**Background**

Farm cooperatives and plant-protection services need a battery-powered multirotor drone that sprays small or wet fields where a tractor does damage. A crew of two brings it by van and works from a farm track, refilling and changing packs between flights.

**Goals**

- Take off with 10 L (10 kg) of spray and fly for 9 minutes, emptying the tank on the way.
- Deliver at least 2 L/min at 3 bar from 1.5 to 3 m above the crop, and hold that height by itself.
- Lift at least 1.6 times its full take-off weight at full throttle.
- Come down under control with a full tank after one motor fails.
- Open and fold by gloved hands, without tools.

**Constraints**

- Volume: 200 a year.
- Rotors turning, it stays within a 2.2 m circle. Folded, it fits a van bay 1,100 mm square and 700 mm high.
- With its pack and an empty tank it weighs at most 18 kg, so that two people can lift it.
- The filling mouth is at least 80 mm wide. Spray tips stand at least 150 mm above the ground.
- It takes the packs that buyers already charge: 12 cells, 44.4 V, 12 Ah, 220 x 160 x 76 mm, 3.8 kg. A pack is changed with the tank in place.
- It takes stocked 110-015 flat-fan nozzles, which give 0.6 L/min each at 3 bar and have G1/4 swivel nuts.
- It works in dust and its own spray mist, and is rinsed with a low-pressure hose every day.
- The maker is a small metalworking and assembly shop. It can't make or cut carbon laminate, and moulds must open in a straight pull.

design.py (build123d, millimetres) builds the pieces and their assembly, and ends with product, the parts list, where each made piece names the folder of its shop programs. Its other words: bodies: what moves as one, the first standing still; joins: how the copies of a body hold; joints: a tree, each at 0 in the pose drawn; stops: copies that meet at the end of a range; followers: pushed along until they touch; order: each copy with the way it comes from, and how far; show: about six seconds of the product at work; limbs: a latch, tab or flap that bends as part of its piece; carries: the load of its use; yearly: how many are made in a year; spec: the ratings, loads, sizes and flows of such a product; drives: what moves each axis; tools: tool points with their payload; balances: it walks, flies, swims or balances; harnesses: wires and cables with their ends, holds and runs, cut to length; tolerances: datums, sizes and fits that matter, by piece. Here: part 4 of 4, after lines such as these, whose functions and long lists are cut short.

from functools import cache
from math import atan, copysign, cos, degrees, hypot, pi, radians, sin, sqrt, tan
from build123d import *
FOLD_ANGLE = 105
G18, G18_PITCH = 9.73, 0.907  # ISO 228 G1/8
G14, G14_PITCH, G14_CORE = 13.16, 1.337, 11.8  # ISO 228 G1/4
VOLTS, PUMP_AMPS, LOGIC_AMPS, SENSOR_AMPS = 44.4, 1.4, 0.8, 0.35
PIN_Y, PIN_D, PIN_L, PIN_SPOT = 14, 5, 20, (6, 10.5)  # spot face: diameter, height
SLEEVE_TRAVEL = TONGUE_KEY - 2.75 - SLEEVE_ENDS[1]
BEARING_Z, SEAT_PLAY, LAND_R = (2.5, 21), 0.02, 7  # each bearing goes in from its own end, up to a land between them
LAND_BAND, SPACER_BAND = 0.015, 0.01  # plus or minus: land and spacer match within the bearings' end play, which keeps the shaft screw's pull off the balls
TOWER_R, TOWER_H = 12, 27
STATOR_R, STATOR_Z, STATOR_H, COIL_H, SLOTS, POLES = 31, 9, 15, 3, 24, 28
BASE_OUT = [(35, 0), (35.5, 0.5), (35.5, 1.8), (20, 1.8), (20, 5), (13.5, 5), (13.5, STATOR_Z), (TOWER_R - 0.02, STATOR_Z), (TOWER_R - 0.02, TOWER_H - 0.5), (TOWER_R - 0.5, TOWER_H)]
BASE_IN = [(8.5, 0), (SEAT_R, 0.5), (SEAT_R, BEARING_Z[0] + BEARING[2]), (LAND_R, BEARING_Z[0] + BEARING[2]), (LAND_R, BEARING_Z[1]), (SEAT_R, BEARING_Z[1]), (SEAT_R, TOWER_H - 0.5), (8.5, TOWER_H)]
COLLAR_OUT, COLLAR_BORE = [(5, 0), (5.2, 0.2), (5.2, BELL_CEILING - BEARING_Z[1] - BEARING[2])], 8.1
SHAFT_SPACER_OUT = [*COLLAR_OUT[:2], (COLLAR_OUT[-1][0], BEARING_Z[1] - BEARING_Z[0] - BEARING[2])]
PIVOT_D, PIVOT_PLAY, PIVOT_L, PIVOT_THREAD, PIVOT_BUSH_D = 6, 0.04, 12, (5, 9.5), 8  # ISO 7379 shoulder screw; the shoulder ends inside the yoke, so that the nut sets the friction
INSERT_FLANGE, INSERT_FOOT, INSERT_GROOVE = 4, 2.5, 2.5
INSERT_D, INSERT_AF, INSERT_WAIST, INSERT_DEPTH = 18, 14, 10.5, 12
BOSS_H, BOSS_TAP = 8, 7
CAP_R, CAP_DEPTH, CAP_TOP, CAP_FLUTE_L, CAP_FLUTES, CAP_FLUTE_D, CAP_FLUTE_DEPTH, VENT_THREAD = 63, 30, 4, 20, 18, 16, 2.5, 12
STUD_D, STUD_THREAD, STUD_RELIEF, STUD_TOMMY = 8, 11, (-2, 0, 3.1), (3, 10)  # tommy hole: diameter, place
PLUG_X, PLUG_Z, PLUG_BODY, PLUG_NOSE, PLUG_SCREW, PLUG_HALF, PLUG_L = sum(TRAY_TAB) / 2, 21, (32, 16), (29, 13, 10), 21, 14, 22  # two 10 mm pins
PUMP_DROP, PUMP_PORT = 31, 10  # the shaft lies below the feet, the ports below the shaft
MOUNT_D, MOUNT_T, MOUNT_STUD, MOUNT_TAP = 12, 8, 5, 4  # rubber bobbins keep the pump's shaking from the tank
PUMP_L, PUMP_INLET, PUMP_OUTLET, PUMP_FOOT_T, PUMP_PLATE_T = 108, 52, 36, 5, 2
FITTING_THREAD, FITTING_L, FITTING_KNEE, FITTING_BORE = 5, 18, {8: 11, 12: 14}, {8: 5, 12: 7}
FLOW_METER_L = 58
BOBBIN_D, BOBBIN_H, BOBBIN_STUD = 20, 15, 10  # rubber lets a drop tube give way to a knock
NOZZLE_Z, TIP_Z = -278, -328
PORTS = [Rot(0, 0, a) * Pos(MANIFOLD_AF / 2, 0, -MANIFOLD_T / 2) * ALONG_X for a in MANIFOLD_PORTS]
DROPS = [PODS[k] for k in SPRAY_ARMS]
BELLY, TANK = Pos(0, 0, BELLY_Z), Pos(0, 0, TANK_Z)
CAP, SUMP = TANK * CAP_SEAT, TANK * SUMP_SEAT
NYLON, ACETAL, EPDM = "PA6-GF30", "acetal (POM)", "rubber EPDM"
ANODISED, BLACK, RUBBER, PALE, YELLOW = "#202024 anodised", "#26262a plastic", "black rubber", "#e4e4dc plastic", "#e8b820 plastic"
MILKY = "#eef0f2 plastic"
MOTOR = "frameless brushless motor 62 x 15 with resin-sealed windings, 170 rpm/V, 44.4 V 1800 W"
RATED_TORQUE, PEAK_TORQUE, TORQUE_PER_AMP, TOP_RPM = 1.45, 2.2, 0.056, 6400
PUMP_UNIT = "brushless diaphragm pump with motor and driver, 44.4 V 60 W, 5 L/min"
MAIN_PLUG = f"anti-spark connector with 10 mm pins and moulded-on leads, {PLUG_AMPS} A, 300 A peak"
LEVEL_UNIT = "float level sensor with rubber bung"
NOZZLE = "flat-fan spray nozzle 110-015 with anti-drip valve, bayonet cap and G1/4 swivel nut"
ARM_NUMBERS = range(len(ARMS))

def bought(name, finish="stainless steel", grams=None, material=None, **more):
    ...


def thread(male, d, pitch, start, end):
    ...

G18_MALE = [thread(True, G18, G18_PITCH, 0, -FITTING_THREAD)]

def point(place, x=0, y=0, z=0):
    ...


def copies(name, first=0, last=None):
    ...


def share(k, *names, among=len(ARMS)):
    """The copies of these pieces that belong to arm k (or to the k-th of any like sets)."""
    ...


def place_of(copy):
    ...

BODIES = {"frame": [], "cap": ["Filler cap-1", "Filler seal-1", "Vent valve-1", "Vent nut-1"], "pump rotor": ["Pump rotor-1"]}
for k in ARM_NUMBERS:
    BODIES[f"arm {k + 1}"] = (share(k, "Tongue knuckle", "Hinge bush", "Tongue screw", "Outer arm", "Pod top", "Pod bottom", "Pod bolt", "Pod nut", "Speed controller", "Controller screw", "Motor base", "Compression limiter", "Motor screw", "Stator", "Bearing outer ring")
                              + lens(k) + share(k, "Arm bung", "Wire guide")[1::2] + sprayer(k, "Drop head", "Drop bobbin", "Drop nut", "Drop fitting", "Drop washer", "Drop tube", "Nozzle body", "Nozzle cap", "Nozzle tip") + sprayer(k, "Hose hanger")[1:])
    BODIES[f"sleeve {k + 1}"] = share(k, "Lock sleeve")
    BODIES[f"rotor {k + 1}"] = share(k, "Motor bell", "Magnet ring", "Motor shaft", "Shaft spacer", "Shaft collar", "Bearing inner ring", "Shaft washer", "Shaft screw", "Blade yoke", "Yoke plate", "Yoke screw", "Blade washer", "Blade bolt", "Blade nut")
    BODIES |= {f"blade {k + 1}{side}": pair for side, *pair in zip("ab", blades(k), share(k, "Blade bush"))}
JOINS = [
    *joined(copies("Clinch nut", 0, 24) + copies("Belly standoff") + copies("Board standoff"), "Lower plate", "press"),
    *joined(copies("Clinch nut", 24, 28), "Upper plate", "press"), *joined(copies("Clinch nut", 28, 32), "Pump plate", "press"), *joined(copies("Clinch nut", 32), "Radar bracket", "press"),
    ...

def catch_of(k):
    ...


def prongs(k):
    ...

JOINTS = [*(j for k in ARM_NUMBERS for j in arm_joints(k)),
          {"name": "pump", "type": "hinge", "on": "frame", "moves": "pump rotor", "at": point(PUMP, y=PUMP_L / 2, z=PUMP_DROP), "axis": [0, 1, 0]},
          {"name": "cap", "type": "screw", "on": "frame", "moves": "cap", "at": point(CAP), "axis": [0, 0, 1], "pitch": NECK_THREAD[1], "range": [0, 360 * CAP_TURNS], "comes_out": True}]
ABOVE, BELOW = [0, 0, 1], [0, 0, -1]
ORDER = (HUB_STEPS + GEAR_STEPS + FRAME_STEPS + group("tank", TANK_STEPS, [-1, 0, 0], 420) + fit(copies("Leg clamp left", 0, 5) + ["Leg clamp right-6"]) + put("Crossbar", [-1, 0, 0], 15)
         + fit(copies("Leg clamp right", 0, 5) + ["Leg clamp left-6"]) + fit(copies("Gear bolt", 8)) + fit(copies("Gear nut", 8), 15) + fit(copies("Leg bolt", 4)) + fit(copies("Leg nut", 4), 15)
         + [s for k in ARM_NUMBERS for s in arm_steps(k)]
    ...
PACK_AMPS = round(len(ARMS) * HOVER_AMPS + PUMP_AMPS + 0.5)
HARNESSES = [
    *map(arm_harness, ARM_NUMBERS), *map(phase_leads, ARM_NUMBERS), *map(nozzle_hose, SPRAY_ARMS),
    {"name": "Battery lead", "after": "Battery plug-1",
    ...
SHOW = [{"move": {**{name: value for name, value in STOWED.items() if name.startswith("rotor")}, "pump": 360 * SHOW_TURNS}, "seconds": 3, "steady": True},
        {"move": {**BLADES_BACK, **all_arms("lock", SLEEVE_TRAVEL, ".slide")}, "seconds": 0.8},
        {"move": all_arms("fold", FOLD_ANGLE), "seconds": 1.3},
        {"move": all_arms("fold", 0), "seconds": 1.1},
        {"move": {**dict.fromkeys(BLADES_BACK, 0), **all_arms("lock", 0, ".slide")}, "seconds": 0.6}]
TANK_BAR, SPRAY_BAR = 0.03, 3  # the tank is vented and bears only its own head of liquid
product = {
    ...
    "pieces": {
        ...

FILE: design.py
        "Hinge pin": bought(f"ISO2338 {PIN_D}x{PIN_L}"),
        "Tongue screw": bought("ISO4762 M3x4"),
        "Pod bolt": bought("flanged button head screw M3 x 12", "stainless steel", 1, "stainless steel", threads=[thread(True, 3, 0.5, 0, -12)]),
        "Pod nut": bought("flanged nylon-insert lock nut M3", "stainless steel", 0.7, "stainless steel", threads=[thread(False, 3, 0.5, 0, 4.2)]),
        "Speed controller": bought("potted brushless speed controller 12S 60 A with lamp", BLACK, 45),
        "Controller screw": bought("TAPPING 2.9x9.5"),
        "Compression limiter": bought("flanged compression limiter 3.2 x 5 x 3", "aluminium", 0.2, "aluminium"),
        "Motor screw": bought("ISO7380 M3x10"),
        "Stator": bought(MOTOR, "copper", 190, "steel"),
        "Bearing outer ring": bought("BEARING 688-2RS", grams=3, material="stainless steel"),
        "Bearing inner ring": bought("BEARING 688-2RS", grams=1, material="stainless steel"),
        "Magnet ring": bought(MOTOR, "steel", 68, "steel"),
        "Shaft washer": bought("washer 4.3 x 10 x 1", grams=0.5, material="stainless steel"),
        "Shaft screw": bought("ISO7380 M4x8"),
        "Yoke screw": bought("ISO4762 M3x20"),
        "Blade CCW": bought("folding propeller blade 21 x 7.0 CCW", PALE, 32, NYLON),
        "Blade CW": bought("folding propeller blade 21 x 7.0 CW", PALE, 32, NYLON),
        "Blade bush": bought("wrapped bronze plain bush 6 x 8 x 6", "bronze", 1.1, "phosphor bronze"),
        "Blade washer": bought("nylon friction washer 6.2 x 16 x 0.5", "white plastic", 0.1, "PA6"),
        "Blade bolt": bought("shoulder screw ISO 7379 6 x 12, thread M5", "stainless steel", 6.5, "stainless steel", threads=[thread(True, PIVOT_THREAD[0], 0.8, -PIVOT_L, -PIVOT_L - PIVOT_THREAD[1])]),
        "Blade nut": bought("ISO7040 M5"),
        "Leg socket screw": bought("ISO7380 M4x10"),
        "Leg bolt": bought("ISO4762 M3x30"),
        "Leg nut": bought("ISO10511 M3"),
        "Skid bolt": bought("ISO4762 M3x30"),
        "Skid nut": bought("ISO10511 M3"),
        "Gear bolt": bought("ISO4762 M3x12"),
        "Gear nut": bought("ISO10511 M3"),
        "Tank insert": bought("spin-weld boss 18 x 8 with a stainless insert M4", MILKY, 3, "HDPE", threads=[thread(False, 4, 0.7, BOSS_H, BOSS_H - BOSS_TAP)]),
        "Tank screw": bought("ISO7380 M4x8"),
        "Stud insert": bought("blind hexagon rotomoulding insert M8, flanged", "stainless steel", 17, "stainless steel 316", threads=[thread(False, STUD_D, 1.25, INSERT_FLANGE, INSERT_FOOT - INSERT_DEPTH)]),
        "Vent valve": bought("one-way tank vent valve M12", BLACK, 3, threads=[thread(True, VENT_THREAD, 1.5, 0, -8)]),
        "Vent nut": bought("nylon lock nut M12 x 1.5", BLACK, 1, "PA6", threads=[thread(False, VENT_THREAD, 1.5, 0, 4)]),
        "Strainer": bought("suction strainer 50 mesh", "white plastic", 5, "PP"),
        "Sump elbow": bought("push-in swivel elbow G1/4 to 12 mm", BLACK, 14, ACETAL, threads=[thread(True, G14, G14_PITCH, 0, -FITTING_THREAD)]),
        "Level switch": bought(LEVEL_UNIT, "white plastic", 10, "PP"),
        "Level bung": bought(LEVEL_UNIT, RUBBER, 2, EPDM),
        "Pump": bought(PUMP_UNIT, BLACK, 310, threads=[thread(False, G18, G18_PITCH, (PUMP_OUTLET, 0, PUMP_DROP + PUMP_PORT), (PUMP_OUTLET - 8, 0, PUMP_DROP + PUMP_PORT))]),
        "Pump rotor": bought(PUMP_UNIT, "steel", 70),
        "Pump mount": bought("rubber bobbin mount 12 x 8 with a stud and a tapped hole M3", RUBBER, 3, threads=[thread(True, 3, 0.5, 0, -MOUNT_STUD), thread(False, 3, 0.5, MOUNT_T, MOUNT_T - MOUNT_TAP)]),
        "Pump screw": bought("ISO4762 M3x8"),
        "Pump elbow": bought("push-in swivel elbow G1/8 to 8 mm", BLACK, 7, ACETAL, threads=G18_MALE),
        "Radar": bought("sealed height radar 24 GHz, 5 V 1.5 W", BLACK, 80),
        "Radar screw": bought("ISO7380 M3x6"),
        "Battery": bought("lithium-polymer battery pack 12S 44.4 V 12 Ah 25C with protection board and thermistor", "#9aa3b2 plastic", 3800),
        "Battery strap": bought("hook-and-loop strap 25 mm", "black fabric", 12, "fabric", flexible=True),
        "Battery socket": bought(MAIN_PLUG, YELLOW, 18, threads=[thread(False, 3, 0.5, (x, 0, 0), (x, 0, 5)) for x in (PLUG_SCREW, -PLUG_SCREW)]),
        "Socket screw": bought("ISO7380 M3x6"),
        "Battery plug": bought(MAIN_PLUG, YELLOW, 15),
        "Manifold screw": bought("ISO4762 M3x25"),
        "Flow meter": bought("turbine flow meter 0.3 to 6 L/min, 5 V, swivel G1/8 to 8 mm", BLACK, 30, ACETAL, threads=G18_MALE),
        "Manifold fitting": bought("push-in fitting G1/8 to 8 mm", BLACK, 5, ACETAL, threads=G18_MALE),
        "Drop bobbin": bought("rubber bobbin mount 20 x 15 with two steel studs M6 x 10", RUBBER, 16, threads=[thread(True, 6, 1, BOBBIN_STUD, 0), thread(True, 6, 1, -BOBBIN_H, -BOBBIN_H - BOBBIN_STUD)]),
        "Drop nut": bought("ISO7040 M6"),
        "Drop fitting": bought("push-in 45 degree swivel G1/8 to 8 mm", BLACK, 7, ACETAL, threads=G18_MALE),
        "Drop washer": bought("EPDM sealing washer 6 x 11.5 x 2", RUBBER, 0.2, EPDM),
        "Nozzle body": bought(NOZZLE, BLACK, 20, NYLON, threads=[thread(False, G14, G14_PITCH, 13, 3)]),
        "Nozzle cap": bought(NOZZLE, "#1f8a4c plastic", 7, ACETAL),
        "Nozzle tip": bought(NOZZLE, "#1f8a4c plastic", 2, ACETAL),
    },
    "bodies": BODIES,
    "joins": JOINS,
    "joints": JOINTS,
    "stops": [{"joint": joint, "at": at, "between": pair} for k in ARM_NUMBERS for joint, at, pair in (
        (f"fold {k + 1}", 0, share(k, "Tongue knuckle", "Clevis knuckle")), (f"fold {k + 1}", FOLD_ANGLE, [*share(k, "Pod top"), catch_of(k)]),
        (f"lock {k + 1}.slide", 0, share(k, "Lock sleeve", "Tongue knuckle")), (f"lock {k + 1}.slide", SLEEVE_TRAVEL, share(k, "Lock sleeve", "Tongue screw")))],
    "limbs": [prong for k in ARM_NUMBERS for prong in prongs(k)],
    "followers": [{"joint": prong["name"], "between": [prong["name"], *share(k, "Pod top")], "toward": -1} for k in ARM_NUMBERS for prong in prongs(k)],

    # Direct drive: 26 A in the windings give the rated torque, and 39 A the peak. With a full tank a rotor hovers on 42 N, 4,600 rpm and
    # 1.03 N m; at full throttle it lifts 80 N at 6,400 rpm and 1.97 N m, 1.9 times its share. The pump feeds four tips with 2.4 L/min at 3 bar.
    "drives": [*({"joint": f"rotor {k + 1}", "by": share(k, "Stator", "Magnet ring"), "rated": RATED_TORQUE, "peak": PEAK_TORQUE, "speed": TOP_RPM * 6} for k in ARM_NUMBERS),
               {"joint": "pump", "by": ["Pump-1", "Pump rotor-1"], "rated": 0.15, "peak": 0.3, "speed": 3000 * 6}],
    "tools": [{"on": "Tank-1", "at": point(TANK, x=-20, z=-100), "payload_kg": 10}],
    "balances": True,
    "carries": [{"on": ["Tank-1"], "newtons": 100}],
    "tolerances": {"Motor base": {"general": "ISO 2768-mK", "datums": [[TOWER_R, 0, 0], [BASE_OUT[-2][0], 0, STATOR_Z + STATOR_H / 2]],
                                  "features": [{"at": [LAND_R + 0.5, 0, z], "place": LAND_BAND} for r, z in BASE_IN if r == LAND_R]},
                   "Shaft spacer": {"general": "ISO 2768-mK", "datums": [[COLLAR_BORE / 2 + 0.5, 0, 0]],
                                    "features": [{"at": [COLLAR_BORE / 2 + 0.5, 0, SHAFT_SPACER_OUT[-1][1]], "place": SPACER_BAND}]}},
    "harnesses": HARNESSES,
    "order": ORDER,
    "show": SHOW,
    "spec": {"grams": 13800, "size": [None, None, 600], "volts": 44.4, "watts": round(VOLTS * PACK_AMPS, -1), "run_hours": 0.15,
             "loads": [{"on": c, "newtons": 80, "way": ABOVE, "at": point(place_of(c))} for c in copies("Motor base", 0, 2)]
             + [{"in": "Tank-1", "bar": TANK_BAR}, {"in": "Manifold-1", "bar": SPRAY_BAR}],
             "flows": [{"of": "water", "bar": TANK_BAR, "in": point(SUMP, z=10), "out": point(place_of("Sump elbow-1"), FITTING_L - 2, 0, FITTING_KNEE[12]), "bore": 6},
                       {"of": "water", "bar": SPRAY_BAR, "in": point(BELLY * PORTS[0], z=FLOW_METER_L - 2), "out": point(BELLY * PORTS[1], z=FITTING_L), "bore": 3},
                       {"of": "water", "bar": SPRAY_BAR, "in": point(place_of("Drop fitting-1"), z=5), "out": point(DROPS[0], z=TIP_Z + 6), "bore": 3}]},
}
